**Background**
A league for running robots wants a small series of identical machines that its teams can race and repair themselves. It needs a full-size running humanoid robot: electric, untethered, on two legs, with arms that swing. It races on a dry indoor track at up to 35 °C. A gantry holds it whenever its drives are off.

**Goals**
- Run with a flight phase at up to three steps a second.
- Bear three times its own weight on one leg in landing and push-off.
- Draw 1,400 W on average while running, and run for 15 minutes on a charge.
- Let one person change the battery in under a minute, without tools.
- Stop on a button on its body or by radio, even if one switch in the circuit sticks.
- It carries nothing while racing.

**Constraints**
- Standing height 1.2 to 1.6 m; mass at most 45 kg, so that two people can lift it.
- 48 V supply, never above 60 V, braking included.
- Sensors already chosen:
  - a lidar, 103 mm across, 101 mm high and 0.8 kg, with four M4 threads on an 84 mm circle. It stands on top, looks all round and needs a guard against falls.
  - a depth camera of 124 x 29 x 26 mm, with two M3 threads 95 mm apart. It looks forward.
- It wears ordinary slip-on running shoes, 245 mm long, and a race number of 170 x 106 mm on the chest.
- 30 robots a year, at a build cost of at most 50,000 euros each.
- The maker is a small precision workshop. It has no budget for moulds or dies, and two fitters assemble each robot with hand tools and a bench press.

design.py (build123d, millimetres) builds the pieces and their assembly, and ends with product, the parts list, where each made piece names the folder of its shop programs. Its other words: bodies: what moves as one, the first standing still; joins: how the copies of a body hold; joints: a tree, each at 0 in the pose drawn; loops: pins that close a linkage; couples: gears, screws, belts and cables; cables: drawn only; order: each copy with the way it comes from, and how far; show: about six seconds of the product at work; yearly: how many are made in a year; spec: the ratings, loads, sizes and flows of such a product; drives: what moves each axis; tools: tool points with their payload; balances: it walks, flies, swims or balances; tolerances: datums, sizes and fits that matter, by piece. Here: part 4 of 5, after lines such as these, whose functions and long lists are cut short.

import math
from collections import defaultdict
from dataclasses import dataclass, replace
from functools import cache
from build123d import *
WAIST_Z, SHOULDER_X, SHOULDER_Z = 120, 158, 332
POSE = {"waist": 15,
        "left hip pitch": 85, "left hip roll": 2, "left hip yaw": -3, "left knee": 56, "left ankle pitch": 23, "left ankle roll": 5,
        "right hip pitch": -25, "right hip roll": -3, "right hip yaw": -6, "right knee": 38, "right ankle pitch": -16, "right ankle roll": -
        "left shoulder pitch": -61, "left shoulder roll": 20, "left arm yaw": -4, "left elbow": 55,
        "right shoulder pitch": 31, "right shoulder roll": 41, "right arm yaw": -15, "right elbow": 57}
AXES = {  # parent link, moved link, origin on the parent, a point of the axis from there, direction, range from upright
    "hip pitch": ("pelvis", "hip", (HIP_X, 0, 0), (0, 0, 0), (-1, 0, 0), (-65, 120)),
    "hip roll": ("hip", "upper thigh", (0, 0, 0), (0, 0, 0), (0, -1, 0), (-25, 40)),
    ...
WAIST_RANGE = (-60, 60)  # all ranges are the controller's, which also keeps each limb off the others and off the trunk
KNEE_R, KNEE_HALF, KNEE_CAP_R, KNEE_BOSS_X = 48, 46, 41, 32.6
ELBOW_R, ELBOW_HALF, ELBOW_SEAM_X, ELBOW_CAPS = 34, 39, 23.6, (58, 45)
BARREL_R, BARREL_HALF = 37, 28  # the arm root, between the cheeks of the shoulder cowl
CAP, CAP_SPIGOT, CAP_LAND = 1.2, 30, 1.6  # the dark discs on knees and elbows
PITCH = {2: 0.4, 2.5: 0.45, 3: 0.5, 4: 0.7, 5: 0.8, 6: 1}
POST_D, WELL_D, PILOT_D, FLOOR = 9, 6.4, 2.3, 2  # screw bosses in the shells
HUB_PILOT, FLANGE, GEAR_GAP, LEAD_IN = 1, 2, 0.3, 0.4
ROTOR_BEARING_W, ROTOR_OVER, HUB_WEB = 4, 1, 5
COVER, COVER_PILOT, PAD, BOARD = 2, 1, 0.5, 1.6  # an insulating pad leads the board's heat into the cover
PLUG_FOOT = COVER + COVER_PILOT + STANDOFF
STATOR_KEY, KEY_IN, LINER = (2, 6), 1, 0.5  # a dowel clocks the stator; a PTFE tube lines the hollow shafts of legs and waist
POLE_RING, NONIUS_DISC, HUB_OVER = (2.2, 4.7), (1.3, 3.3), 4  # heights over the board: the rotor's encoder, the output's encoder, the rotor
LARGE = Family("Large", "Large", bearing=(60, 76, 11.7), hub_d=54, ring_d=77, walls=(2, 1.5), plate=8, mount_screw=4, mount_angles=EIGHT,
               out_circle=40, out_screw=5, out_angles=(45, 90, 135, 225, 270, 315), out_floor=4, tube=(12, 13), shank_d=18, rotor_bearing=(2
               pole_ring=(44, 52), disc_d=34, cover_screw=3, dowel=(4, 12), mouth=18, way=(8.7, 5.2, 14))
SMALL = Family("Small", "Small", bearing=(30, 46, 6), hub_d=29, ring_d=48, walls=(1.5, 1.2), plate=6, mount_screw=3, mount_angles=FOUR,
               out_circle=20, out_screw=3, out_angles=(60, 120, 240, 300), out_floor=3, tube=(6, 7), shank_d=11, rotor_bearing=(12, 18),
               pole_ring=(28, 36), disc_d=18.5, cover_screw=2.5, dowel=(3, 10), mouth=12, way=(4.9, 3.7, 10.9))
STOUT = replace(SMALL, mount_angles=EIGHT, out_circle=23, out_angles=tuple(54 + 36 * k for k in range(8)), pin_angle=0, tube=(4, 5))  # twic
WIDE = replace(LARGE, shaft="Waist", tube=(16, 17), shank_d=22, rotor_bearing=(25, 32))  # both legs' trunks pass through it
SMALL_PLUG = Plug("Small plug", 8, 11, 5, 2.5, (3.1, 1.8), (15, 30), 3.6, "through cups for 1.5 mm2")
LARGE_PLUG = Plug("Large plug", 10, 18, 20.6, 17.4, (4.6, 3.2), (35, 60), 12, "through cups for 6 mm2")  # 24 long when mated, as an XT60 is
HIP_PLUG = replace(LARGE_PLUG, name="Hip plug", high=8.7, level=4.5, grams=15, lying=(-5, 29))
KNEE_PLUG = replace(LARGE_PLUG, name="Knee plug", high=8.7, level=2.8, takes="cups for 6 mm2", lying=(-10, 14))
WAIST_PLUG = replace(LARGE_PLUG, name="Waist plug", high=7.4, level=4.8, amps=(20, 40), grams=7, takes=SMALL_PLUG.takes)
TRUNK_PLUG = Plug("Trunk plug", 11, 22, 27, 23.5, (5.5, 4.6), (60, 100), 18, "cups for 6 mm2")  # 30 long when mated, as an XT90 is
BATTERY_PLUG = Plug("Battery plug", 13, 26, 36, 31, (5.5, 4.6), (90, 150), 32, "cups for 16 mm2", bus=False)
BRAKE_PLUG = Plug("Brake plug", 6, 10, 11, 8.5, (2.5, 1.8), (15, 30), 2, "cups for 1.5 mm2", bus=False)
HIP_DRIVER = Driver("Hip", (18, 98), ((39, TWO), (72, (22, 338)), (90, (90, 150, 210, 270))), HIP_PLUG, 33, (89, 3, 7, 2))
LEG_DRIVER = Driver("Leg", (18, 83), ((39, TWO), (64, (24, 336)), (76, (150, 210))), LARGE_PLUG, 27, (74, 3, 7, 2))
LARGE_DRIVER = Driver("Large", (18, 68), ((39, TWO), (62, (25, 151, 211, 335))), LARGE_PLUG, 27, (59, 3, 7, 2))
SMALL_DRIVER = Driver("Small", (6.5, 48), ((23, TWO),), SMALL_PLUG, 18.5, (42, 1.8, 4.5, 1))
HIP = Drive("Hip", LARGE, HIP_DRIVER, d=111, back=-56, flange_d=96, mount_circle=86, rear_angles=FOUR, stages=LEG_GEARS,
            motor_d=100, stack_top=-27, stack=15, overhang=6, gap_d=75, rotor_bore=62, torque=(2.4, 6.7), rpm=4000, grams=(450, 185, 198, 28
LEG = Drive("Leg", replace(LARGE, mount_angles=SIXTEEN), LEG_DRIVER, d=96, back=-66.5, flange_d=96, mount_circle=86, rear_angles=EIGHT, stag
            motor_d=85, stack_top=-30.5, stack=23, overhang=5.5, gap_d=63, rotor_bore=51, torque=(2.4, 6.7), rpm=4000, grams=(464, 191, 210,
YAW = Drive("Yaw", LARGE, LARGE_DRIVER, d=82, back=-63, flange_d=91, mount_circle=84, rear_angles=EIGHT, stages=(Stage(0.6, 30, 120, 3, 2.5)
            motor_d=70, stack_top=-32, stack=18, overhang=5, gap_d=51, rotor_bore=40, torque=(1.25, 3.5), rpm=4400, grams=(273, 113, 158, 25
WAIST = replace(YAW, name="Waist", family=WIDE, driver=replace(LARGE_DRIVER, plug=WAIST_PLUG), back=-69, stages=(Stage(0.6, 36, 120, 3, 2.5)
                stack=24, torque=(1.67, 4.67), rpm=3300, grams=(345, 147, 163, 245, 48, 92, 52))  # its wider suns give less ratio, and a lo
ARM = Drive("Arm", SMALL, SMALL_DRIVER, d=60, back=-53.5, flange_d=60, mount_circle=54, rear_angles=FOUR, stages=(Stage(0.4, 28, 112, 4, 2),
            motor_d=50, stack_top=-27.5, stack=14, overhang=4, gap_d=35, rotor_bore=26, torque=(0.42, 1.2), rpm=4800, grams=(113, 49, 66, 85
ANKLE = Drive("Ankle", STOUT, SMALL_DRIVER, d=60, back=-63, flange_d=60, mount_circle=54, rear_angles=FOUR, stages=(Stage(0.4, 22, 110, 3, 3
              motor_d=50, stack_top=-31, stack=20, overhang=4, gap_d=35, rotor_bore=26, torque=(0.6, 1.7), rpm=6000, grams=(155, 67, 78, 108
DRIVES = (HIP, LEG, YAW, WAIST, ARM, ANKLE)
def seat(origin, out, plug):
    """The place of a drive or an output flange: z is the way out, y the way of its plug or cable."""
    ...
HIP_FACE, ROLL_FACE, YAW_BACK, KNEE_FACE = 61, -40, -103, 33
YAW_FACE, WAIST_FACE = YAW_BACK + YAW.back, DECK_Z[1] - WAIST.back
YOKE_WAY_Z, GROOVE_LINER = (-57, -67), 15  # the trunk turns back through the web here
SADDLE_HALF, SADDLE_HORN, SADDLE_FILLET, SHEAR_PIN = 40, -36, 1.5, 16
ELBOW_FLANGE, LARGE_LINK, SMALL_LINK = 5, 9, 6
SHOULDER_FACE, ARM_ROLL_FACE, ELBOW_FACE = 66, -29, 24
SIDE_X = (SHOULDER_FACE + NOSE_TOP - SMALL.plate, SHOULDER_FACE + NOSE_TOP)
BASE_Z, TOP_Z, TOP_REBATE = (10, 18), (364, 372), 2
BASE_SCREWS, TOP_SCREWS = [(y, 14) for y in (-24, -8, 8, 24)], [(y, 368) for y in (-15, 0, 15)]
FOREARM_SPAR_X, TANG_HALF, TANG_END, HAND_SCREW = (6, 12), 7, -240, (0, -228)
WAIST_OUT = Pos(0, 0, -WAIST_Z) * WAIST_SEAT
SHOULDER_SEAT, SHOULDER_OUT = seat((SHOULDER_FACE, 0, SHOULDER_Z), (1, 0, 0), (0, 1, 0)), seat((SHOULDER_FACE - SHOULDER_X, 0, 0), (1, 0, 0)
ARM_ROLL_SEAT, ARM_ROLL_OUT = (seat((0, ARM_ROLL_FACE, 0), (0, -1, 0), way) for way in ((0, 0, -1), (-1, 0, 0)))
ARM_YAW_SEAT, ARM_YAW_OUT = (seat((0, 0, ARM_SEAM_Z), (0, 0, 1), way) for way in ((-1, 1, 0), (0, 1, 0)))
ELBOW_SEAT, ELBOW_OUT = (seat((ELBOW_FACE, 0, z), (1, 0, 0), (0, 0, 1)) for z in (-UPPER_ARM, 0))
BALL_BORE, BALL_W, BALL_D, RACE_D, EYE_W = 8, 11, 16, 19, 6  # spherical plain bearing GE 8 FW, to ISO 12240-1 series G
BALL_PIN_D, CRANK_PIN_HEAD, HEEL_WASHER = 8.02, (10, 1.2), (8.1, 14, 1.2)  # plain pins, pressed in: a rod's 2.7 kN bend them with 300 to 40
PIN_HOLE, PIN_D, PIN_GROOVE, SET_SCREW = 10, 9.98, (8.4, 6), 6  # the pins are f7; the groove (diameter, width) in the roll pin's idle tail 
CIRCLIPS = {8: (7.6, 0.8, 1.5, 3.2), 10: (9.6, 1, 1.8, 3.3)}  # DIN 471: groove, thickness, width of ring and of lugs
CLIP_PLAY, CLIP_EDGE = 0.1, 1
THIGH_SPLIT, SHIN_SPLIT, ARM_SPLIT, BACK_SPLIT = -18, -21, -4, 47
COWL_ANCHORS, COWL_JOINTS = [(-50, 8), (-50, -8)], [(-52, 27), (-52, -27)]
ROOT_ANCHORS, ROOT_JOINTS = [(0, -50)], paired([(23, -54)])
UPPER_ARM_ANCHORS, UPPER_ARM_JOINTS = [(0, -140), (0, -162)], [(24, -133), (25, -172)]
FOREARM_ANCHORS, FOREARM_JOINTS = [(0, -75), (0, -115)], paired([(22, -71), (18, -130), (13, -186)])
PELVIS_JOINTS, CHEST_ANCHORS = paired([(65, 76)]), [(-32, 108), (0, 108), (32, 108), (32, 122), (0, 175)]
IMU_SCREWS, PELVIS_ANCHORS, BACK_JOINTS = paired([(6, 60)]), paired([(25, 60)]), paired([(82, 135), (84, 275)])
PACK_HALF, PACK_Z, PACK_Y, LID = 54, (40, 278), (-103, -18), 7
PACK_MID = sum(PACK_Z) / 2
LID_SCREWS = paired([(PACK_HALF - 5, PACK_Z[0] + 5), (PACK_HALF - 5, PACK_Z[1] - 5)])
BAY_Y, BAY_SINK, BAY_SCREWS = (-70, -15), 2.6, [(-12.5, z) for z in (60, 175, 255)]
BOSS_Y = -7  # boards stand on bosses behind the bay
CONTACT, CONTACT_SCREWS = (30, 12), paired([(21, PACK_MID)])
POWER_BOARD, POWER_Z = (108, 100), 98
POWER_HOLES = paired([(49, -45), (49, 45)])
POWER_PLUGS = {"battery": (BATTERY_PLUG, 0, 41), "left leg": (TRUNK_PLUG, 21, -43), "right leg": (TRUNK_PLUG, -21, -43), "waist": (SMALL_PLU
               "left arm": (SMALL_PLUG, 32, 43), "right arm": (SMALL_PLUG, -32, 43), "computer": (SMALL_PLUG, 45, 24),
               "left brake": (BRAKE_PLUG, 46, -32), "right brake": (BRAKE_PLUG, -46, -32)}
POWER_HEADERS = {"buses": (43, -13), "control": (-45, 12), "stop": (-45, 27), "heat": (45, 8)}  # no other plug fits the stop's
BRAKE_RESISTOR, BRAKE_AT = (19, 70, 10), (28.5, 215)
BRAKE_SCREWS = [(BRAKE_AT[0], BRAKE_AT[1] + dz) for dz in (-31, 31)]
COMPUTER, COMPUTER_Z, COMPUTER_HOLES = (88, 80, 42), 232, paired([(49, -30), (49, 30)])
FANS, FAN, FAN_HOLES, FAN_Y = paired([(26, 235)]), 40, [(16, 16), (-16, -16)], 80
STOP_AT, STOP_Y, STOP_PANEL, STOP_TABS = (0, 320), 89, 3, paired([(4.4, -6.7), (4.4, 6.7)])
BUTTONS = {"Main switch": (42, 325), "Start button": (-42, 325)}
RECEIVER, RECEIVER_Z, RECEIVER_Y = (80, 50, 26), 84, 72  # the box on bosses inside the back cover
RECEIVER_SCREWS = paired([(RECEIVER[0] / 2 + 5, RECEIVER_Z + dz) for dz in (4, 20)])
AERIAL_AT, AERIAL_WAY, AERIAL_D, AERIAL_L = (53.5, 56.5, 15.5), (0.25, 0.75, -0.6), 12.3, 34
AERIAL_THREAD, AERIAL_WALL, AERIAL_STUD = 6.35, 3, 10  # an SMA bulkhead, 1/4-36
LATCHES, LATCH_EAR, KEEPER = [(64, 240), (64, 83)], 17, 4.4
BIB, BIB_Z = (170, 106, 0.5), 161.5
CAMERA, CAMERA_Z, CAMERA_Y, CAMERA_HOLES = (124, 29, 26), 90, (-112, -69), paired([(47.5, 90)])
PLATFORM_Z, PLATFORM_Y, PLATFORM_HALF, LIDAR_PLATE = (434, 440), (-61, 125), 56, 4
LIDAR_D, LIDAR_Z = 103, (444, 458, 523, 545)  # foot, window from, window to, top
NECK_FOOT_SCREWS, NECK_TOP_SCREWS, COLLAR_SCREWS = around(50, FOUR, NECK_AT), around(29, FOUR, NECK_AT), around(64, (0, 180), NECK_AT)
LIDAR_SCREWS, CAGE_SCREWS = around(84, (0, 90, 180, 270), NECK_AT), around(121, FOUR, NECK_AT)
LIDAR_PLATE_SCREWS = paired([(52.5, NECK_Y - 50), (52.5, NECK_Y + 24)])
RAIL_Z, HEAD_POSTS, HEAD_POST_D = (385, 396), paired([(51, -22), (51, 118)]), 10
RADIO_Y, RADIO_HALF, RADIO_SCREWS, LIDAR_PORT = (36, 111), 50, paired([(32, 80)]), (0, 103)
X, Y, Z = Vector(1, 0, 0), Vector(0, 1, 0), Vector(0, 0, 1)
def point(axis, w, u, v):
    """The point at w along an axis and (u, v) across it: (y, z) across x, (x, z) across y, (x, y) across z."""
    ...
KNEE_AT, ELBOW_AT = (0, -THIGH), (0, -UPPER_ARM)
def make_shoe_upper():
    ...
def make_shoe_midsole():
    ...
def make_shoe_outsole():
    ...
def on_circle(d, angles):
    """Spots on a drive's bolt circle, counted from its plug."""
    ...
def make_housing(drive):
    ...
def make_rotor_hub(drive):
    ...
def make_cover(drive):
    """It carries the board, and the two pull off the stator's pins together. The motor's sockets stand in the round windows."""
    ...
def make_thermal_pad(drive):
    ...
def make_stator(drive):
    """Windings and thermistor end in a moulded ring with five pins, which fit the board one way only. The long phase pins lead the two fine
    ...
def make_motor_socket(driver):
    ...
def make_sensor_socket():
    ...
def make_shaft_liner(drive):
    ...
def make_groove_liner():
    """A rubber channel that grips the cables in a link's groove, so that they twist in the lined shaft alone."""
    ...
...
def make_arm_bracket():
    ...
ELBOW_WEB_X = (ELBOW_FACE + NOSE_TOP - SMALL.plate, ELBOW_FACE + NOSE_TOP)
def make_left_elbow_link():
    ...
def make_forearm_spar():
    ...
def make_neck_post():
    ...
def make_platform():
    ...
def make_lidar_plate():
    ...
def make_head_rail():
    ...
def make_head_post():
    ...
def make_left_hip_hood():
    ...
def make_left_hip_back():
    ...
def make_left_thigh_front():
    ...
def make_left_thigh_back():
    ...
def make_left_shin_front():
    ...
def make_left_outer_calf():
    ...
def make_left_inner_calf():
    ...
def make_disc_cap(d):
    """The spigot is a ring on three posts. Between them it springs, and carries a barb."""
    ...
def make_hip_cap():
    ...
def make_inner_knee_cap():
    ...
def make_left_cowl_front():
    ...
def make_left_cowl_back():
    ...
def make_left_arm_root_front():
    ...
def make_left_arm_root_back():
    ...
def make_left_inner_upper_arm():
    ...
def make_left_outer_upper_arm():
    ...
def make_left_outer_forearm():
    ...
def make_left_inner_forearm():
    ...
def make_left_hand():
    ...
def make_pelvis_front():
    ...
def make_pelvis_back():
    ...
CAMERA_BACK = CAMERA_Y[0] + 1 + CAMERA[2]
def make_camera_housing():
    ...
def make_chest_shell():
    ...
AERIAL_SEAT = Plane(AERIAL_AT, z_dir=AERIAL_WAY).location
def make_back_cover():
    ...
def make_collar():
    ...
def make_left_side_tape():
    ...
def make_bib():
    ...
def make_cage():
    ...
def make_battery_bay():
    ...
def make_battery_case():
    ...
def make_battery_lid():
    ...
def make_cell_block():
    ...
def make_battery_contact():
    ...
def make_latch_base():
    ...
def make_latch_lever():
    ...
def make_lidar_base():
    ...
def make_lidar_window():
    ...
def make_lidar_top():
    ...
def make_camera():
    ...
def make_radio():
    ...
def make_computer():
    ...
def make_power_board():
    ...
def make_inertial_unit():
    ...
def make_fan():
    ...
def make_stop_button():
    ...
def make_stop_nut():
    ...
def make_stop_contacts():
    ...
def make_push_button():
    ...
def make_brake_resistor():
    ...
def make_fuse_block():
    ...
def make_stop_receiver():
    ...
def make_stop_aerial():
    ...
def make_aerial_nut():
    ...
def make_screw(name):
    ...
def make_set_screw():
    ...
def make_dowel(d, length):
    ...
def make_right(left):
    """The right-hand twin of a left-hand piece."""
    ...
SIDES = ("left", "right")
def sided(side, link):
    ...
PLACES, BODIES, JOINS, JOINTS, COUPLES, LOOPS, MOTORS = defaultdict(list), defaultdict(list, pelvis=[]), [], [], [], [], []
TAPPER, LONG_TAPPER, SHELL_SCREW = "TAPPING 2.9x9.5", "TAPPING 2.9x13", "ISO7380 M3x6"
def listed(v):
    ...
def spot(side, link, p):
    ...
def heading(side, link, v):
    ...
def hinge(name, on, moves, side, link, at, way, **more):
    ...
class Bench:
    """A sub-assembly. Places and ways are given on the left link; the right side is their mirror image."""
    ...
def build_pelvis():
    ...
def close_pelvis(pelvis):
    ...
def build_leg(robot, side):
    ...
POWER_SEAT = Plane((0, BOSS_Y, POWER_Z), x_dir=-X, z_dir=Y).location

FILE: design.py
def build_torso(robot):
    torso = robot.on("torso", "left")
    torso.put("Torso base", Z)
    torso.bolt_output(LARGE, WAIST_OUT)
    bay = Bench("bay set", "left", "torso")
    bay.put("Battery bay")
    bay.put("Battery contact", Y)
    bay.screws(TAPPER, CONTACT_SCREWS, "y", BOSS_Y + 2, 1)
    board = bay.put("Power board", Y, POWER_SEAT)
    bay.screws(TAPPER, POWER_HOLES, "z", BOARD, 1, POWER_SEAT)
    for plug, x, z in POWER_PLUGS.values():
        bay.put(plug.name, Y, POWER_SEAT * Pos(-x, z, BOARD), solder=board)
    bay.put("Computer", Y)
    bay.screws(TAPPER, [(x, COMPUTER_Z + z) for x, z in COMPUTER_HOLES], "y", BOSS_Y + 2, 1)
    for side in SIDES:
        plate, here = Bench(f"{side} torso side", side, "torso"), torso.on("torso", side)
        plate.put("Torso side")
        plate.put("Brake resistor", X, seat((SIDE_X[1], *BRAKE_AT), X, Z))
        plate.screws("ISO7380 M3x8", BRAKE_SCREWS, "x", SIDE_X[1] + 2.5, 1)
        plate.mount("shoulder pitch", ARM, SHOULDER_SEAT, plate.on("shoulder"), SHOULDER_OUT)
        here.fit(plate, X)
        here.screws("ISO7380 M4x12", BASE_SCREWS, "x", SIDE_X[1], 1)
        if side == "left":
            here.fit(bay, -X)
            here.put("Torso top", Z)
        here.screws("ISO7380 M4x12", TOP_SCREWS, "x", SIDE_X[1] - TOP_REBATE, 1)
        here.screws(TAPPER, BAY_SCREWS, "x", SIDE_X[1] - BAY_SINK, 1)
    chest = torso.put("Chest shell", -Y, travel=200)
    for side in SIDES:
        torso.on("torso", side).screws(SHELL_SCREW, CHEST_ANCHORS, "x", SIDE_X[1] + FLOOR, 1)
        torso.on("torso", side).put("{} side tape", X, glue=chest)

    back = Bench("back set", "left", "torso")
    back.put("Back cover")
    for x, z in FANS:
        back.put("Fan", -Y, Pos(x, FAN_Y, z))
        back.screws("TAPPING 2.9x16", FAN_HOLES, "y", -10, -1, Pos(x, FAN_Y, z))
    stop = Plane((STOP_AT[0], STOP_Y, STOP_AT[1]), z_dir=Y).location
    back.put("Stop button", Y, stop)
    back.put("Stop button nut", -Y, stop)
    back.put("Stop contacts", -Y, stop)
    for name, (x, z) in BUTTONS.items():
        back.put(name, Y, Plane((x, STOP_Y, z), z_dir=Y).location)
        back.put(f"{name} nut", -Y, Plane((x, STOP_Y, z), z_dir=Y).location)
    back.put("Stop aerial", AERIAL_WAY, AERIAL_SEAT)
    back.put("Stop aerial nut", -Vector(AERIAL_WAY), AERIAL_SEAT, 20)
    back.put("Stop receiver", -Y)
    back.screws(TAPPER, RECEIVER_SCREWS, "y", RECEIVER_Y - 3, -1)
    torso.fit(back, Y)
    torso.screws(TAPPER, BACK_JOINTS, "y", BACK_SPLIT + FLOOR, 1)

    pack = Bench("battery pack", "left", "torso", "battery")
    pack.put("Battery case")
    pack.put("Cell block", -Y)
    lid = pack.put("Battery lid", -Y)
    pack.screws(TAPPER, LID_SCREWS, "y", PACK_Y[0] + LID - FLOOR, -1)
    torso.fit(pack, -Y)
    latches = {}
    for side in SIDES:
        for level, (x, z) in zip(("upper", "lower"), LATCHES):
            here, name, place = torso.on("torso", side), f"{side} {level} latch", Plane((x, PACK_Y[0], z), x_dir=X, z_dir=-Y).location
            pair = here.step([here.copy("Latch base", place), here.copy("Latch lever", place, name)], -Y, 30)
            here.screws(TAPPER, [(0, LATCH_EAR), (0, -LATCH_EAR)], "z", 1.5, 1, place)
            hinge(name, "torso", name, side, "torso", place.position, Y if level == "upper" else -Y, range=[0, 180], holds_by=pair)
            latches[name] = 180
    torso.put("Race bib", -Y, Plane((0, PACK_Y[0], BIB_Z), x_dir=X, z_dir=-Y).location, body="battery", glue=lid)  # adhesive tape
    JOINTS.append({"name": "battery", "type": "slide", "on": "torso", "moves": "battery", "at": spot("left", "torso", (0, BAY_Y[0], PACK_MID)), "axis": heading("left", "torso", -Y),
                   "range": [0, 90], "comes_out": True, "after": latches})

def build_head(robot):
    torso, head, lidar = robot.on("torso", "left"), Bench("head", "left", "torso"), Bench("lidar set", "left", "torso")
    torso.put("Neck post", Z)
    torso.screws("ISO4762 M4x12", NECK_FOOT_SCREWS, "z", TOP_Z[1] + 5, 1)
    head.put("Head platform")
    head.put("Radio", -Z)
    head.screws("ISO4762 M4x12", RADIO_SCREWS, "z", PLATFORM_Z[1], 1)
    head.step([head.copy("Head post", Pos(x, y, RAIL_Z[1])) for x, y in HEAD_POSTS], -Z, 20)
    head.screws("ISO4762 M4x10", HEAD_POSTS, "z", PLATFORM_Z[1] - 4, 1)
    head.put("Head rail", Y, travel=200)
    head.screws("ISO4762 M4x10", HEAD_POSTS, "z", RAIL_Z[1] - 3, -1)
    head.put("Neck collar", -Z)
    head.screws(TAPPER, COLLAR_SCREWS, "z", PLATFORM_Z[1] - 3, 1)
    torso.fit(head, Z)
    torso.screws("ISO4762 M4x10", NECK_TOP_SCREWS, "z", PLATFORM_Z[1] - 4, 1)
    lidar.put("Lidar plate", None, Pos(0, 0, PLATFORM_Z[1]))
    lidar.step([lidar.copy(f"Lidar {part}") for part in ("base", "window", "top")], Z)
    lidar.screws("ISO4762 M4x10", LIDAR_SCREWS, "z", PLATFORM_Z[1], -1)
    lidar.put("Lidar cage", Z, travel=130)
    lidar.screws(LONG_TAPPER, CAGE_SCREWS, "z", PLATFORM_Z[1], -1)
    torso.fit(lidar, Z)
    torso.screws("ISO4762 M3x10", LIDAR_PLATE_SCREWS, "z", LIDAR_Z[0], 1, room=120)


def build_arm(robot, side):
    shoulder, arm = robot.on("shoulder", side), Bench(f"{side} arm", side, "arm root")
    upper, forearm, link = arm.on("upper arm"), arm.on("forearm"), Bench(f"{side} elbow set", side, "upper arm")
    link.put("{} elbow link")
    link.mount("arm yaw", ARM, ARM_YAW_SEAT, arm, ARM_YAW_OUT, flange=ELBOW_FLANGE)
    link.mount("elbow", ARM, ELBOW_SEAT, forearm, ELBOW_OUT)
    bracket = arm.put("Arm bracket")
    arm.fit(link, -Z)
    arm.bolt_output(SMALL, ARM_YAW_OUT, bracket)
    arm.mount("shoulder roll", ARM, ARM_ROLL_SEAT, shoulder, ARM_ROLL_OUT)
    arm.put("{} arm root front", -Y)
    arm.screws(SHELL_SCREW, ROOT_ANCHORS, "y", -BARREL_HALF - FLOOR, -1)
    arm.put("{} arm root back", Y)
    arm.screws(TAPPER, ROOT_JOINTS, "y", FLOOR, 1)
    drum = upper.put("{} inner upper arm", -X)
    upper.screws(LONG_TAPPER, UPPER_ARM_ANCHORS, "x", ELBOW_WEB_X[1], 1)
    upper.put("{} outer upper arm", X)
    upper.screws(TAPPER, UPPER_ARM_JOINTS, "x", ARM_SPLIT + FLOOR, 1)
    upper.put("Inner elbow cap", -X, Plane((CAP - ELBOW_HALF, *ELBOW_AT), z_dir=-X).location, snap=drum)
    forearm.put("Forearm spar", X)
    forearm.bolt_output(SMALL, ELBOW_OUT)
    boss = forearm.put("{} outer forearm", X)
    forearm.screws(LONG_TAPPER, FOREARM_ANCHORS, "x", FOREARM_SPAR_X[0], -1)
    forearm.put("{} inner forearm", -X)
    forearm.screws(TAPPER, FOREARM_JOINTS, "x", ARM_SPLIT - FLOOR, -1)
    forearm.put("Outer elbow cap", X, Plane((ELBOW_HALF, 0, 0), z_dir=X).location, snap=boss)
    forearm.put("{} hand", -Z)
    forearm.screws("ISO7380 M3x8", [HAND_SCREW], "x", FOREARM_SPAR_X[0] - FLOOR, -1)
    yoke = shoulder.put("Shoulder yoke", X)
    shoulder.bolt_output(SMALL, SHOULDER_OUT, yoke)
    shoulder.fit(arm, Y, 30)
    shoulder.bolt_output(SMALL, ARM_ROLL_OUT)
    shoulder.put("{} cowl front", -Y, travel=60)
    shoulder.screws(LONG_TAPPER, COWL_ANCHORS, "y", ARM_ROLL_FACE, 1)
    shoulder.put("{} cowl back", Y, travel=60)
    shoulder.screws(TAPPER, COWL_JOINTS, "y", FLOOR, 1)


hinge("waist", "pelvis", "torso", "left", "torso", (0, 0, 0), Z, range=[end - POSE["waist"] for end in WAIST_RANGE])
for side in SIDES:
    for joint, (parent, link, _, pivot, way, ends) in AXES.items():
        hinge(f"{side} {joint}", sided(side, parent), sided(side, link), side, link, pivot, way, range=[end - POSE[f"{side} {joint}"] for end in ends])
ROBOT = build_pelvis()
for side in SIDES:
    build_leg(ROBOT, side)
close_pelvis(ROBOT)
build_torso(ROBOT)
for side in SIDES:
    build_arm(ROBOT, side)
build_head(ROBOT)


def copies(piece, shape):
    return [Part(shape.wrapped.Moved(place.wrapped)) for place in PLACES[piece]]


if __name__ == "__main__":
    assembly = Compound(children=[
        *copies("Pelvis deck", make_pelvis_deck()),  # Pelvis deck
        *copies("Yaw drive housing", make_housing(YAW)),  # Yaw drive housing
        *copies("Large output seal", make_seal(LARGE)),  # Large output seal
        *copies("Yaw output bearing outer ring", make_output_race(YAW, True)),  # Yaw output bearing outer ring
        *copies("Yaw ring gear", make_ring_gear(YAW)),  # Yaw ring gear
        *copies("Yaw sun shaft", make_sun(YAW)),  # Yaw sun shaft
        *copies("Yaw planet carrier", make_carrier(YAW)),  # Yaw planet carrier
        *copies("Yaw output bearing inner ring", make_output_race(YAW, False)),  # Yaw output bearing inner ring
        *copies("Yaw motor stator", make_stator(YAW)),  # Yaw motor stator
        *copies("Yaw rotor hub", make_rotor_hub(YAW)),  # Yaw rotor hub
        *copies("Yaw motor rotor", make_rotor(YAW)),  # Yaw motor rotor
        *copies("Large rotor encoder ring", make_ring(*LARGE.pole_ring, *POLE_RING)),  # Large rotor encoder ring
        *copies("Large rotor bearing outer ring", make_race(*LARGE.rotor_bearing, 0, ROTOR_BEARING_W, True)),  # Large rotor bearing outer ring
        *copies("Large rotor bearing inner ring", make_race(*LARGE.rotor_bearing, 0, ROTOR_BEARING_W, False)),  # Large rotor bearing inner ring
        *copies("Large output encoder ring", make_nonius_disc(LARGE)),  # Large output encoder ring
        *copies("Yaw drive cover", make_cover(YAW)),  # Yaw drive cover
        *copies("Large dowel", make_dowel(*LARGE.dowel)),  # Large dowel
        *copies("Large thermal pad", make_thermal_pad(YAW)),  # Large thermal pad
        *copies("Large driver board", make_driver_board(LARGE_DRIVER)),  # Large driver board
        *copies("Large plug", make_plug(LARGE_PLUG)),  # Large plug
        *copies("Cover bush", make_cover_bush()),  # Cover bush
        *copies("Waist drive housing", make_housing(WAIST)),  # Waist drive housing
        *copies("Waist motor stator", make_stator(WAIST)),  # Waist motor stator
        *copies("Waist motor rotor", make_rotor(WAIST)),  # Waist motor rotor
        *copies("Waist rotor hub", make_rotor_hub(WAIST)),  # Waist rotor hub
        *copies("Waist ring gear", make_ring_gear(WAIST)),  # Waist ring gear
        *copies("Waist planet carrier", make_carrier(WAIST)),  # Waist planet carrier
        *copies("Waist sun shaft", make_sun(WAIST)),  # Waist sun shaft
        *copies("Waist output bearing outer ring", make_output_race(WAIST, True)),  # Waist output bearing outer ring
        *copies("Waist output bearing inner ring", make_output_race(WAIST, False)),  # Waist output bearing inner ring
        *copies("Waist rotor bearing outer ring", make_race(*WIDE.rotor_bearing, 0, ROTOR_BEARING_W, True)),  # Waist rotor bearing outer ring
        *copies("Waist rotor bearing inner ring", make_race(*WIDE.rotor_bearing, 0, ROTOR_BEARING_W, False)),  # Waist rotor bearing inner ring
        *copies("Waist output encoder ring", make_nonius_disc(WIDE)),  # Waist output encoder ring
        *copies("Waist plug", make_plug(WAIST_PLUG)),  # Waist plug
        *copies("Waist shaft liner", make_shaft_liner(WAIST)),  # Waist shaft liner
        *copies("Hip shaft liner", make_shaft_liner(HIP)),  # Hip shaft liner
        *copies("Leg shaft liner", make_shaft_liner(LEG)),  # Leg shaft liner
        *copies("Yaw shaft liner", make_shaft_liner(YAW)),  # Yaw shaft liner
        *copies("Groove liner", make_groove_liner()),  # Groove liner
        *copies("Stator key", make_dowel(*STATOR_KEY)),  # Stator key
        *copies("Large motor socket", make_motor_socket(LARGE_DRIVER)),  # Large motor socket
        *copies("Small motor socket", make_motor_socket(SMALL_DRIVER)),  # Small motor socket
        *copies("Thermistor socket", make_sensor_socket()),  # Thermistor socket
        *copies("Inertial unit", make_inertial_unit()),  # Inertial unit
        *copies("Pelvis cheek", make_pelvis_cheek()),  # Pelvis cheek
        *copies("Hip drive housing", make_housing(HIP)),  # Hip drive housing
        *copies("Hip output bearing outer ring", make_output_race(HIP, True)),  # Hip output bearing outer ring
        *copies("Hip ring gear", make_ring_gear(HIP)),  # Hip ring gear
        *copies("Hip sun shaft", make_sun(HIP)),  # Hip sun shaft
        *copies("Hip planet carrier", make_carrier(HIP)),  # Hip planet carrier
        *copies("Hip output bearing inner ring", make_output_race(HIP, False)),  # Hip output bearing inner ring
        *copies("Hip motor stator", make_stator(HIP)),  # Hip motor stator
        *copies("Hip rotor hub", make_rotor_hub(HIP)),  # Hip rotor hub
        *copies("Hip motor rotor", make_rotor(HIP)),  # Hip motor rotor
        *copies("Hip drive cover", make_cover(HIP)),  # Hip drive cover
        *copies("Hip thermal pad", make_thermal_pad(HIP)),  # Hip thermal pad
        *copies("Hip driver board", make_driver_board(HIP_DRIVER)),  # Hip driver board
        *copies("Hip plug", make_plug(HIP_PLUG)),  # Hip plug
        *copies("Pelvis tie", make_pelvis_tie()),  # Pelvis tie
        *copies("Hip bracket", make_hip_bracket()),  # Hip bracket
        *copies("Hip drum", make_housing(LEG)),  # Hip drum
        *copies("Leg output bearing outer ring", make_output_race(LEG, True)),  # Leg output bearing outer ring
        *copies("Leg ring gear", make_ring_gear(LEG)),  # Leg ring gear
        *copies("Leg sun shaft", make_sun(LEG)),  # Leg sun shaft
        *copies("Leg planet carrier", make_carrier(LEG)),  # Leg planet carrier
        *copies("Leg output bearing inner ring", make_output_race(LEG, False)),  # Leg output bearing inner ring
        *copies("Leg motor stator", make_stator(LEG)),  # Leg motor stator
        *copies("Leg rotor hub", make_rotor_hub(LEG)),  # Leg rotor hub
        *copies("Leg motor rotor", make_rotor(LEG)),  # Leg motor rotor
        *copies("Leg drive cover", make_cover(LEG)),  # Leg drive cover
        *copies("Leg thermal pad", make_thermal_pad(LEG)),  # Leg thermal pad
        *copies("Leg driver board", make_driver_board(LEG_DRIVER)),  # Leg driver board
        *copies("Knee plug", make_plug(KNEE_PLUG)),  # Knee plug
        *copies("Hip dowel", make_dowel(LARGE.dowel[0], SHEAR_PIN)),  # Hip dowel
        *copies("Hip cap", make_hip_cap()),  # Hip cap
        *copies("Thigh yoke", make_thigh_yoke()),  # Thigh yoke
        *copies("Left thigh spar", make_left_thigh_spar()),  # Left thigh spar
        *copies("Large grommet", make_grommet(LARGE, LARGE_LINK)),  # Large grommet
        *copies("Ankle fuse block", make_fuse_block()),  # Ankle fuse block
        *copies("Leg drive housing", make_housing(LEG)),  # Leg drive housing
        *copies("Left thigh back", make_left_thigh_back()),  # Left thigh back
        *copies("Left thigh front", make_left_thigh_front()),  # Left thigh front
        *copies("Inner knee cap", make_inner_knee_cap()),  # Inner knee cap
        *copies("Left shin spar", make_left_shin_spar()),  # Left shin spar
        *copies("Ankle bush", make_ankle_bush()),  # Ankle bush
        *copies("Ankle block", make_ankle_block()),  # Ankle block
        *copies("Ankle pin", make_pin(ANKLE_PIN)),  # Ankle pin
        *copies("Foot filler", make_foot_filler()),  # Foot filler
        *copies("Foot plate", make_foot_plate()),  # Foot plate
        *copies("Roll pin", make_roll_pin()),  # Roll pin
        *copies("Ankle drive housing", make_housing(ANKLE)),  # Ankle drive housing
        *copies("Ankle motor stator", make_stator(ANKLE)),  # Ankle motor stator
        *copies("Ankle output bearing outer ring", make_output_race(ANKLE, True)),  # Ankle output bearing outer ring
        *copies("Ankle output bearing inner ring", make_output_race(ANKLE, False)),  # Ankle output bearing inner ring
        *copies("Ankle ring gear", make_ring_gear(ANKLE)),  # Ankle ring gear
        *copies("Ankle planet carrier", make_carrier(ANKLE)),  # Ankle planet carrier
        *copies("Ankle sun shaft", make_sun(ANKLE)),  # Ankle sun shaft
        *copies("Ankle rotor hub", make_rotor_hub(ANKLE)),  # Ankle rotor hub
        *copies("Ankle motor rotor", make_rotor(ANKLE)),  # Ankle motor rotor
        *copies("Ankle output encoder ring", make_nonius_disc(STOUT)),  # Ankle output encoder ring
        *copies("Ankle drive cover", make_cover(ANKLE)),  # Ankle drive cover
        *copies("Arm drive housing", make_housing(ARM)),  # Arm drive housing
        *copies("Small output seal", make_seal(SMALL)),  # Small output seal
        *copies("Arm output bearing outer ring", make_output_race(ARM, True)),  # Arm output bearing outer ring
        *copies("Arm ring gear", make_ring_gear(ARM)),  # Arm ring gear
        *copies("Arm sun shaft", make_sun(ARM)),  # Arm sun shaft
        *copies("Arm planet carrier", make_carrier(ARM)),  # Arm planet carrier
        *copies("Arm output bearing inner ring", make_output_race(ARM, False)),  # Arm output bearing inner ring
        *copies("Arm motor stator", make_stator(ARM)),  # Arm motor stator
        *copies("Arm rotor hub", make_rotor_hub(ARM)),  # Arm rotor hub
        *copies("Arm motor rotor", make_rotor(ARM)),  # Arm motor rotor
        *copies("Small rotor encoder ring", make_ring(*SMALL.pole_ring, *POLE_RING)),  # Small rotor encoder ring
        *copies("Small rotor bearing outer ring", make_race(*SMALL.rotor_bearing, 0, ROTOR_BEARING_W, True)),  # Small rotor bearing outer ring
        *copies("Small rotor bearing inner ring", make_race(*SMALL.rotor_bearing, 0, ROTOR_BEARING_W, False)),  # Small rotor bearing inner ring
        *copies("Small output encoder ring", make_nonius_disc(SMALL)),  # Small output encoder ring
        *copies("Arm drive cover", make_cover(ARM)),  # Arm drive cover
        *copies("Small dowel", make_dowel(*SMALL.dowel)),  # Small dowel
        *copies("Small thermal pad", make_thermal_pad(ARM)),  # Small thermal pad
        *copies("Small driver board", make_driver_board(SMALL_DRIVER)),  # Small driver board
        *copies("Small plug", make_plug(SMALL_PLUG)),  # Small plug
        *copies("Ankle crank", make_crank()),  # Ankle crank
        *copies("Outer push rod", make_push_rod("outer")),  # Outer push rod
        *copies("Rod bearing ring", make_rod_bearing_ring()),  # Rod bearing ring
        *copies("Rod bearing ball", make_rod_bearing_ball()),  # Rod bearing ball
        *copies("Crank pin", make_pin(CRANK_PIN)),  # Crank pin
        *copies("Heel pin", make_pin(HEEL_PIN)),  # Heel pin
        *copies("Heel washer", make_ring(*HEEL_WASHER[:2], 0, HEEL_WASHER[2])),  # Heel washer
        *copies("Circlip 8", make_circlip(BALL_BORE)),  # Circlip 8
        *copies("Circlip 10", make_circlip(PIN_HOLE)),  # Circlip 10
        *copies("Inner push rod", make_push_rod("inner")),  # Inner push rod
        *copies("Left shin front", make_left_shin_front()),  # Left shin front
        *copies("Left outer calf", make_left_outer_calf()),  # Left outer calf
        *copies("Left inner calf", make_left_inner_calf()),  # Left inner calf
        *copies("Outer knee cap", make_disc_cap(2 * KNEE_CAP_R)),  # Outer knee cap
        *copies("Left hip hood", make_left_hip_hood()),  # Left hip hood
        *copies("Left hip back", make_left_hip_back()),  # Left hip back
        *copies("Shoe midsole", make_shoe_midsole()),  # Shoe midsole
        *copies("Shoe upper", make_shoe_upper()),  # Shoe upper
        *copies("Shoe outsole", make_shoe_outsole()),  # Shoe outsole
        *copies("Right thigh spar", make_right(make_left_thigh_spar())),  # Right thigh spar
        *copies("Right thigh back", make_right(make_left_thigh_back())),  # Right thigh back
        *copies("Right thigh front", make_right(make_left_thigh_front())),  # Right thigh front
        *copies("Right shin spar", make_right(make_left_shin_spar())),  # Right shin spar
        *copies("Right shin front", make_right(make_left_shin_front())),  # Right shin front
        *copies("Right outer calf", make_right(make_left_outer_calf())),  # Right outer calf
        *copies("Right inner calf", make_right(make_left_inner_calf())),  # Right inner calf
        *copies("Right hip hood", make_right(make_left_hip_hood())),  # Right hip hood
        *copies("Right hip back", make_right(make_left_hip_back())),  # Right hip back
        *copies("Pelvis back", make_pelvis_back()),  # Pelvis back
        *copies("Pelvis front", make_pelvis_front()),  # Pelvis front
        *copies("Camera housing", make_camera_housing()),  # Camera housing
        *copies("Depth camera", make_camera()),  # Depth camera
        *copies("Torso base", make_torso_base()),  # Torso base
        *copies("Battery bay", make_battery_bay()),  # Battery bay
        *copies("Battery contact", make_battery_contact()),  # Battery contact
        *copies("Power board", make_power_board()),  # Power board
        *copies("Battery plug", make_plug(BATTERY_PLUG)),  # Battery plug
        *copies("Trunk plug", make_plug(TRUNK_PLUG)),  # Trunk plug
        *copies("Brake plug", make_plug(BRAKE_PLUG)),  # Brake plug
        *copies("Computer", make_computer()),  # Computer
        *copies("Torso side", make_torso_side()),  # Torso side
        *copies("Brake resistor", make_brake_resistor()),  # Brake resistor
        *copies("Torso top", make_torso_top()),  # Torso top
        *copies("Chest shell", make_chest_shell()),  # Chest shell
        *copies("Left side tape", make_left_side_tape()),  # Left side tape
        *copies("Right side tape", make_right(make_left_side_tape())),  # Right side tape
        *copies("Back cover", make_back_cover()),  # Back cover
        *copies("Fan", make_fan()),  # Fan
        *copies("Stop button", make_stop_button()),  # Stop button
        *copies("Stop button nut", make_stop_nut()),  # Stop button nut
        *copies("Stop contacts", make_stop_contacts()),  # Stop contacts
        *copies("Stop receiver", make_stop_receiver()),  # Stop receiver
        *copies("Stop aerial", make_stop_aerial()),  # Stop aerial
        *copies("Stop aerial nut", make_aerial_nut()),  # Stop aerial nut
        *copies("Main switch", make_push_button()),  # Main switch
        *copies("Main switch nut", make_stop_nut()),  # Main switch nut
        *copies("Start button", make_push_button()),  # Start button
        *copies("Start button nut", make_stop_nut()),  # Start button nut
        *copies("Battery case", make_battery_case()),  # Battery case
        *copies("Cell block", make_cell_block()),  # Cell block
        *copies("Battery lid", make_battery_lid()),  # Battery lid
        *copies("Latch base", make_latch_base()),  # Latch base
        *copies("Latch lever", make_latch_lever()),  # Latch lever
        *copies("Race bib", make_bib()),  # Race bib
        *copies("Left elbow link", make_left_elbow_link()),  # Left elbow link
        *copies("Arm bracket", make_arm_bracket()),  # Arm bracket
        *copies("Small grommet", make_grommet(SMALL, SMALL_LINK)),  # Small grommet
        *copies("Left arm root front", make_left_arm_root_front()),  # Left arm root front
        *copies("Left arm root back", make_left_arm_root_back()),  # Left arm root back
        *copies("Left inner upper arm", make_left_inner_upper_arm()),  # Left inner upper arm
        *copies("Left outer upper arm", make_left_outer_upper_arm()),  # Left outer upper arm
        *copies("Inner elbow cap", make_disc_cap(ELBOW_CAPS[0])),  # Inner elbow cap
        *copies("Forearm spar", make_forearm_spar()),  # Forearm spar
        *copies("Left outer forearm", make_left_outer_forearm()),  # Left outer forearm
        *copies("Left inner forearm", make_left_inner_forearm()),  # Left inner forearm
        *copies("Outer elbow cap", make_disc_cap(ELBOW_CAPS[1])),  # Outer elbow cap
        *copies("Left hand", make_left_hand()),  # Left hand
        *copies("Shoulder yoke", make_shoulder_yoke()),  # Shoulder yoke
        *copies("Left cowl front", make_left_cowl_front()),  # Left cowl front
        *copies("Left cowl back", make_left_cowl_back()),  # Left cowl back
        *copies("Right elbow link", make_right(make_left_elbow_link())),  # Right elbow link
        *copies("Right arm root front", make_right(make_left_arm_root_front())),  # Right arm root front
        *copies("Right arm root back", make_right(make_left_arm_root_back())),  # Right arm root back
        *copies("Right inner upper arm", make_right(make_left_inner_upper_arm())),  # Right inner upper arm
        *copies("Right outer upper arm", make_right(make_left_outer_upper_arm())),  # Right outer upper arm
        *copies("Right outer forearm", make_right(make_left_outer_forearm())),  # Right outer forearm
        *copies("Right inner forearm", make_right(make_left_inner_forearm())),  # Right inner forearm
        *copies("Right hand", make_right(make_left_hand())),  # Right hand
        *copies("Right cowl front", make_right(make_left_cowl_front())),  # Right cowl front
        *copies("Right cowl back", make_right(make_left_cowl_back())),  # Right cowl back
        *copies("Neck post", make_neck_post()),  # Neck post
        *copies("Head platform", make_platform()),  # Head platform
        *copies("Radio", make_radio()),  # Radio
        *copies("Head post", make_head_post()),  # Head post
        *copies("Head rail", make_head_rail()),  # Head rail
        *copies("Neck collar", make_collar()),  # Neck collar
        *copies("Lidar plate", make_lidar_plate()),  # Lidar plate
        *copies("Lidar base", make_lidar_base()),  # Lidar base
        *copies("Lidar window", make_lidar_window()),  # Lidar window
        *copies("Lidar top", make_lidar_top()),  # Lidar top
        *copies("Lidar cage", make_cage()),  # Lidar cage
        *copies("Screw ISO4026 M5x6", make_set_screw()),  # Screw ISO4026 M5x6
        *copies("Screw ISO4762 M2x5", make_screw("ISO4762 M2x5")),  # Screw ISO4762 M2x5
        *copies("Screw ISO4762 M3x12", make_screw("ISO4762 M3x12")),  # Screw ISO4762 M3x12
        *copies("Screw ISO7380 M3x6", make_screw("ISO7380 M3x6")),  # Screw ISO7380 M3x6
        *copies("Screw ISO7380 M3x8", make_screw("ISO7380 M3x8")),  # Screw ISO7380 M3x8
        *copies("Screw ISO4762 M4x12", make_screw("ISO4762 M4x12")),  # Screw ISO4762 M4x12
        *copies("Screw ISO4762 M4x14", make_screw("ISO4762 M4x14")),  # Screw ISO4762 M4x14
        *copies("Screw ISO7380 M4x12", make_screw("ISO7380 M4x12")),  # Screw ISO7380 M4x12
        *copies("Screw ISO4762 M5x12", make_screw("ISO4762 M5x12")),  # Screw ISO4762 M5x12
        *copies("Screw ISO7380 M3x10", make_screw("ISO7380 M3x10")),  # Screw ISO7380 M3x10
        *copies("Screw ISO4762 M3x20", make_screw("ISO4762 M3x20")),  # Screw ISO4762 M3x20
        *copies("Screw ISO4762 M5x16", make_screw("ISO4762 M5x16")),  # Screw ISO4762 M5x16
        *copies("Screw TAPPING 2.9x9.5", make_screw("TAPPING 2.9x9.5")),  # Screw TAPPING 2.9x9.5
        *copies("Screw TAPPING 2.9x13", make_screw("TAPPING 2.9x13")),  # Screw TAPPING 2.9x13
        *copies("Screw ISO7380 M2.5x8", make_screw("ISO7380 M2.5x8")),  # Screw ISO7380 M2.5x8
        *copies("Screw ISO4762 M3x10", make_screw("ISO4762 M3x10")),  # Screw ISO4762 M3x10
        *copies("Screw TAPPING 2.9x16", make_screw("TAPPING 2.9x16")),  # Screw TAPPING 2.9x16
        *copies("Screw ISO7380 M2.5x12", make_screw("ISO7380 M2.5x12")),  # Screw ISO7380 M2.5x12
        *copies("Screw ISO4762 M4x10", make_screw("ISO4762 M4x10")),  # Screw ISO4762 M4x10
    ])


# ---------------------------------------------------------------- parts list
PIECES = {}
SILVER, BLACK, SLATE, DYED, ALLOY = "#c6c7c5 paint", "#1c1c1e paint", "#2c3342 paint", "black anodised", "aluminium 7075-T6"


def made(material, finish, *names, folder=None):
    for name in {n.format(side): None for n in names for side in ("Left", "Right")}:
        PIECES[name] = {"folder": folder or name.lower().replace(" ", "_"), "material": material, "finish": finish}


def bought(name, sold_as, material, finish, grams, threads=()):
    PIECES[name] = {"bought": sold_as, "material": material, "finish": finish, "grams": grams, **({"threads": list(threads)} if threads else {})}


def tapped(d, spots, axis, a, b, male=False, pitch=None):
    return [{"male": male, "d": d, "pitch": pitch or PITCH[d], "from": listed(point(axis, a, *s)), "to": listed(point(axis, b, *s))} for s in spots]


made(ALLOY, "aluminium", "Pelvis deck", "Thigh yoke", "{} thigh spar", "{} shin spar", "Torso side", "Torso top", "Neck post",
     "Shoulder yoke", "Arm bracket", "{} elbow link", "Forearm spar")
made(ALLOY, DYED, "Pelvis cheek", "Pelvis tie", "Hip bracket", "Torso base", "Foot plate", "Ankle block")
made("aluminium 6061-T6", DYED, "Head platform", "Head rail", "Head post", "Lidar plate")
made("alloy steel 42CrMo4", "blackened steel", "Ankle crank", "Outer push rod", "Inner push rod")
made("alloy steel 42CrMo4", "ground steel", "Ankle pin", "Roll pin", "Crank pin", "Heel pin")

made("PA12", SILVER, "Pelvis front", "Pelvis back", "Camera housing", "Back cover", "Hip cap", "{} hip hood", "{} hip back", "{} thigh front", "{} thigh back", "{} shin front",
     "{} outer calf", "{} inner calf", "{} cowl front", "{} cowl back", "{} arm root front", "{} arm root back", "{} inner upper arm", "{} outer upper arm", "{} outer forearm", "{} inner forearm")
made("PA12", BLACK, "Chest shell", "Neck collar", "Lidar cage", "Battery lid", "{} hand")
made("PA12", "black plastic", "Battery bay", "Battery case", "Foot filler")
made("PA12", SLATE, "Inner knee cap", "Outer knee cap", "Inner elbow cap", "Outer elbow cap")
made("card", "white", "Race bib")
made("silicone", "grey rubber", "Hip thermal pad", "Leg thermal pad", "Large thermal pad", "Small thermal pad")  # filled sheet, 3 W/m K
made("FR4", "green", "Hip driver board", "Leg driver board", "Large driver board", "Small driver board", "Power board")
made(ALLOY, "#2c3342 anodised", "Hip drum", folder="leg_drive_housing")
for drive in DRIVES:
    f, size = drive.family, drive.name
    made(ALLOY, "aluminium", f"{size} rotor hub")
    if drive is not WAIST:
        made(ALLOY, DYED, f"{size} drive cover")
    made(ALLOY, DYED if drive in (HIP, YAW, WAIST) else "aluminium", f"{size} drive housing")
    motor = (f"frameless torque motor {drive.motor_d} x {drive.stack}, bore {drive.rotor_bore}, 16 poles, {drive.torque[0]} N m, peak {drive.torque[1]} N m, "
             f"wound for {drive.rpm} rpm at 48 V, with thermistor, keyway and pin terminals")
    gears = (f"two-stage planetary reducer {drive.ratio:.3g}:1, {drive.output[0]} N m, repeated peak {drive.output[1]} N m, flange {drive.flange_d}, loose hollow sun with knurled shank, "
             f"with crossed roller bearing {f.bearing[0]} x {f.bearing[1]} x 8 of {f.bearing[2]} kN")
    bought(f"{size} motor stator", motor, "laminated silicon steel", "copper", drive.grams[0])
    bought(f"{size} motor rotor", motor, "steel ring with neodymium magnets", "nickel", drive.grams[1])
    bought(f"{size} ring gear", gears, "nitrided steel", "blackened steel", drive.grams[2])
    bought(f"{size} planet carrier", gears, "case-hardened steel gears on a light alloy hub", "steel", drive.grams[3],
           tapped(f.out_screw, on_circle(f.out_circle, f.out_angles), "z", HUB_PILOT, -9.5))
    bought(f"{size} sun shaft", gears, "hardened steel", "steel", drive.grams[4])
    bought(f"{size} output bearing outer ring", gears, "bearing steel", "blackened steel", drive.grams[5])
    bought(f"{size} output bearing inner ring", gears, "bearing steel", "ground steel", drive.grams[6])
    if f.name == LARGE.name:
        bought(f"{size} shaft liner", f"PTFE tube {f.tube[0] - 2 * LINER:g} x {f.tube[0]}, cut to {-drive.board_top:g} and flared", "PTFE", "white plastic", round(f.tube[0] / 5, 1))
for f, bearing, grams in ((LARGE, "6704-2RS", 2.9), (WIDE, "6705-2RS", 3.5), (SMALL, "6701-2RS", 1.5)):
    for race in ("outer", "inner"):
        bought(f"{f.shaft} rotor bearing {race} ring", f"thin section ball bearing {bearing}, {f.rotor_bearing[0]} x {f.rotor_bearing[1]} x 4", "bearing steel", "ground steel", grams)
for f, magnet, socket in ((LARGE, 11, "2 mm, 30 A, 80 A in bursts"), (SMALL, 7.5, "1 mm, 11 A, 30 A in bursts")):
    bought(f"{f.name} motor socket", f"solder-in spring socket for a pin of {socket}", "beryllium copper", "gold", 0.15 if f is LARGE else 0.06)
    bought(f"{f.name} output seal", f"rotary lip seal {f.seal[0]} x {f.seal[1]} x 2.5", "rubber NBR", "black rubber", 2 if f is LARGE else 1)
    # The ring has the motor's eight pole pairs, so the field under it turns with the electrical angle, and dies away within a few millimetres
    bought(f"{f.name} rotor encoder ring", f"encoder ring magnet, 16 poles on its face, {f.pole_ring[0]} x {f.pole_ring[1]} x 2.5", "neodymium", "nickel", magnet)
    bought(f"{f.name} grommet", f"push-in cable grommet for a hole of {f.cable_hole}", "rubber EPDM", "black rubber", 1.2 if f is LARGE else 0.3)
    PIECES[f"{f.name} dowel"] = {"bought": "ISO2338 {}x{}".format(*f.dowel)}
PIECES["Hip dowel"], PIECES["Stator key"] = ({"bought": "ISO2338 {}x{}".format(*size)} for size in ((LARGE.dowel[0], SHEAR_PIN), STATOR_KEY))
bought("Thermistor socket", "solder-in socket strip, 2 poles at 2 mm, for pins of 0.5", "brass", "gold", 0.05)
bought("Groove liner", f"cable channel profile {LARGE.groove_w + 0.4:.0f} x 5, cut to {GROOVE_LINER}", "rubber EPDM", "black rubber", 0.4)
for size, f, pairs, grams in (("Large", LARGE, 32, 8), ("Waist", WIDE, 32, 7), ("Small", SMALL, 16, 2.5), ("Ankle", STOUT, 16, 2.7)):
    bought(f"{size} output encoder ring", f"two-track nonius encoder disc, {pairs} and {pairs - 1} pole pairs, bore {f.tube[1]}", "ferrite on steel", "dark grey", grams)
# The cables are threaded bare; then their cups are soldered on, and the plug's hood is closed over them. Socket and plug are drawn as one
for plug in (SMALL_PLUG, LARGE_PLUG, HIP_PLUG, KNEE_PLUG, WAIST_PLUG, TRUNK_PLUG, BATTERY_PLUG, BRAKE_PLUG):
    kind = "right-angle " * bool(plug.lying) + ("connector, 2 power and 2 CAN poles" if plug.bus else "connector, 2 poles")
    bought(plug.name, f"keyed {kind}, 60 V {plug.amps[0]} A, {plug.amps[1]} A in bursts, socket and hooded plug with {plug.takes}", "PA6", "yellow plastic", plug.grams)
for part, grams in (("ring", 6), ("ball", 10)):
    bought(f"Rod bearing {part}", "spherical plain bearing GE 8 FW, 8 x 19 x 11, PTFE-lined, tilts 21 degrees, 8.6 kN moving, 21 kN at rest", "bearing steel", "ground steel", grams)
for d, (groove, thick, _, _) in CIRCLIPS.items():
    bought(f"Circlip {d}", f"shaft circlip DIN 471 {d} x {thick}, groove {groove} x {thick + CLIP_PLAY:g}", "spring steel", "blackened spring steel", 0.24 if d == BALL_BORE else 0.4)
    PIECES[f"Circlip {d}"]["flexible"] = True
bought("Heel washer", "hardened support washer DIN 988 S 8 x 14 x 1.2", "spring steel", "blackened steel", 1)
bought("Ankle bush", "flanged composite bush 10 x 12 x 12, flange 18", "mild steel strip with sintered bronze and PTFE lining", "tin-plated steel", 4.2)
bought("Cover bush", f"flared push-in cable grommet for a hole of {LARGE.mouth}", "rubber EPDM", "black rubber", 0.5)
for part, material, finish, grams in (("upper", "fabric", "#19191b fabric", 55), ("midsole", "foam", "#ddd8c8 foam", 95), ("outsole", "rubber", "black rubber", 55)):
    bought(f"Shoe {part}", "slip-on running shoe, 245 long", material, finish, grams)
for part, material, finish, grams in (("base", "aluminium", "aluminium", 230), ("window", "PC", "#0d1018 plastic", 420), ("top", "aluminium", "aluminium", 150)):
    bought(f"Lidar {part}", "360 degree lidar, 103 across, 12 V 10 W, Ethernet", material, finish, grams, tapped(4, LIDAR_SCREWS, "z", LIDAR_Z[0], LIDAR_Z[0] + 8) if part == "base" else ())
for part in ("base", "lever"):
    bought(f"Latch {part}", "turn latch with sprung friction pivot, 0.3 N m, stainless", "stainless steel 304", "stainless steel", 16)
STOP = "latching emergency stop for a 16 mm hole, head 30, two opening contacts, 5 A"
bought("Stop button", STOP, "PA6", "red plastic", 11, tapped(16, [(0, 0)], "z", -9.5, -0.5, male=True, pitch=1))
bought("Stop button nut", STOP, "PA6", "grey plastic", 1.5, tapped(16, [(0, 0)], "z", -STOP_PANEL - 4, -STOP_PANEL, pitch=1))
bought("Stop contacts", STOP, "PA6", "grey plastic", 5)
bought("Stop receiver", "two-channel radio stop receiver with heartbeat, 80 x 50 x 26, 12 V 1.5 W, two force-guided relays, SMA socket", "ABS", "black plastic", 95)
AERIAL = "stub aerial on an SMA bulkhead, with nut and coaxial lead"
bought("Stop aerial", AERIAL, "ABS", "black plastic", 9, tapped(AERIAL_THREAD, [(0, 0)], "z", -AERIAL_STUD, -0.5, male=True, pitch=0.7))
bought("Stop aerial nut", AERIAL, "brass", "gold", 0.9, tapped(AERIAL_THREAD, [(0, 0)], "z", -AERIAL_WALL - 2.5, -AERIAL_WALL, pitch=0.7))
for name, kind in zip(BUTTONS, ("latching push switch for a 16 mm hole, 60 V 5 A", "momentary push button for a 16 mm hole, 24 V 1 A")):
    bought(name, kind, "PA6", "black plastic", 8, tapped(16, [(0, 0)], "z", -12, -0.5, male=True, pitch=1))
    bought(f"{name} nut", kind, "PA6", "grey plastic", 1.5, tapped(16, [(0, 0)], "z", -STOP_PANEL - 4, -STOP_PANEL, pitch=1))
bought("Brake resistor", "braking resistor in an aluminium case, 3.3 ohm, 1 kJ a pulse, with a thermal switch that opens at 90 C", "aluminium", "aluminium", 34)
bought("Ankle fuse block", "feed-through distribution block 58 V 60 A with CAN, and two branches with blade fuses of 15 A", "PA6", "black plastic", 18)
bought("Depth camera", "stereo depth camera 124 x 29 x 26, USB 5 V 3 W", "aluminium", "#15161a plastic", 115, tapped(3, CAMERA_HOLES, "y", CAMERA_BACK, CAMERA_BACK - 6))
bought("Radio", "radio router with Ethernet switch, 12 V 6 W", "ABS", "black plastic", 230, tapped(4, RADIO_SCREWS, "z", PLATFORM_Z[0], PLATFORM_Z[0] - 8))
bought("Computer", "robot computer with real-time controller, 5 terminated CAN FD ports, safety inputs and outputs, 48 V 60 W, 12 V and 5 V outlets", "aluminium", "dark grey", 560)
bought("Inertial unit", "inertial measurement unit, CAN, 9 to 60 V", "aluminium", "orange", 25)
bought("Fan", "axial fan 40 x 40 x 10, 12 V 1 W, 11 m3/h", "PBT-GF30", "black plastic", 15)
bought("Cell block", "lithium battery 13S3P of 21700 cells, 48 V 9 Ah, 100 A bursts, with protection board, thermistor and keyed connector", "lithium cells", "blue plastic", 2800)
bought("Battery contact", "keyed floating blind-mate battery connector 60 V 100 A", "PA6", "black plastic", 18)
for side in ("Left", "Right"):
    bought(f"{side} side tape", f"cloth adhesive tape 62 wide, {side.lower()} strip", "fabric", "#4b4b4d fabric", 2)
PIECES.update({name: {"bought": name.removeprefix("Screw ")} for name in PLACES if name.startswith("Screw ")})


CABLES = []
TRUNK, LEAD, PAIR = 4.3, 2.4, 1.6  # fine-stranded cores of 6 and 1.5 mm2 in FEP, 200 C, with the thin wall of ISO 6722; a twisted pair


def lay(d, side, *stops, colour="black"):
    """A cable through stops (link, point, direction)."""
    CABLES.append({"d": d, "finish": f"{colour} plastic", "through": [[sided(side, link), spot(side, link, p), heading(side, link, v)] for link, p, v, *_ in stops]})


def along(link, *stops, place=Location()):
    return [(link, (place * Pos(p)).position, *((place * Pos(v)).position - place.position for v in ways)) for p, *ways in stops]


def beside(side, stops, aside, over=0):
    """A way alongside stops (link, point, direction, across) that twists as little as it can. Within a link, across may be left out."""
    before = None
    for link, p, way, *given in stops:
        way = Vector(way).normalized()
        u = given[0] if given else u - (last + way) * (u.dot(way) / (1 + last.dot(way)))
        v, last = way.cross(u), way
        here = [Vector(heading(side, link, w)) for w in (u, v)]
        s = -1 if before and sum(a.dot(b) for a, b in zip(before, here)) < 0 else 1
        before = [w * s for w in here]
        yield link, Vector(p) + (u * aside + v * over) * s, way, v


def loom(core, side, *stops, over=1):
    """Two cores with the CAN pair in their valley. They have no common jacket: in a joint's bore they wind round each other."""
    for d, aside, up, colour in ((core, 0.51, 0, "red"), (core, -0.51, 0, "black"), (PAIR, 0, over, "grey"))[:3 if over else 2]:
        lay(d, side, *beside(side, stops, aside * core, up * math.sqrt(PAIR * (2 * core + PAIR)) / 2), colour=colour)


def plug_level(drive):
    return drive.back - drive.driver.plug.level


def into_plug(link, drive, place, lead=0):
    """Straight into a plug's outer face."""
    reach = drive.driver.plug_end
    return along(link, *(((0, r, plug_level(drive)), -Y, X) for r in sorted({reach + lead, reach}, reverse=True)), place=place)


def through_bore(link, drive, place, moved, out, grooved=True):
    """From a plug's inner face through the hollow shaft, in which the cable twists, and out along the driven link's groove."""
    f, level = drive.family, plug_level(drive)
    r, aside, groove = f.way[2], (f.tube[0] - f.way[0]) * 0.7, groove_level(f)
    leaves = [((0, -aside, groove - r), Z, X), ((0, r - aside, groove), Y, X)] if grooved else [((0, 0, SMALL_LINK), Z, X)]
    enters = [((0, drive.driver.plug_faces[0], level), -Y, X), ((0, r - aside, level), -Y, X), ((0, -aside, level + r), Z, X)]
    return along(link, *enters, place=place) + along(moved, *leaves, place=out)


def from_board(name, way):
    """Out of a plug or a header on the power board."""
    if name in POWER_HEADERS:
        return "torso", point("y", BOSS_Y + BOARD, *POWER_HEADERS[name]) + Z * POWER_Z, way
    plug, x, z = POWER_PLUGS[name]
    top = Vector(x, BOSS_Y + BOARD + PLUG_FOOT + plug.high, POWER_Z + z)
    return "torso", top if way == Y else top - Y * (plug.high - plug.level) + way * plug.deep / 2, way


def down_the_waist(x, y, low, abreast=X):
    return [("torso", Vector(x, y, WAIST_FACE - WAIST_Z - 3), -Z, abreast), ("pelvis", Vector(x, y, low), -Z, abreast)]


COMPUTER_PORTS = (COMPUTER_Z - COMPUTER[1] / 2, COMPUTER_Z + COMPUTER[1] / 2)
HIP_SLOT, HIP_REACH, PLUG_HALF = HIP_FACE + plug_level(HIP), HIP_DRIVER.plug_end - 5, LARGE_PLUG.wide / 2
ROLL_LEVEL, YOKE_LEVEL, YAW_TOP, BEND = ROLL_FACE - plug_level(LEG), ROLL_FACE - groove_level(LARGE), YAW_BACK + LARGE_PLUG.high, LARGE.way[2]
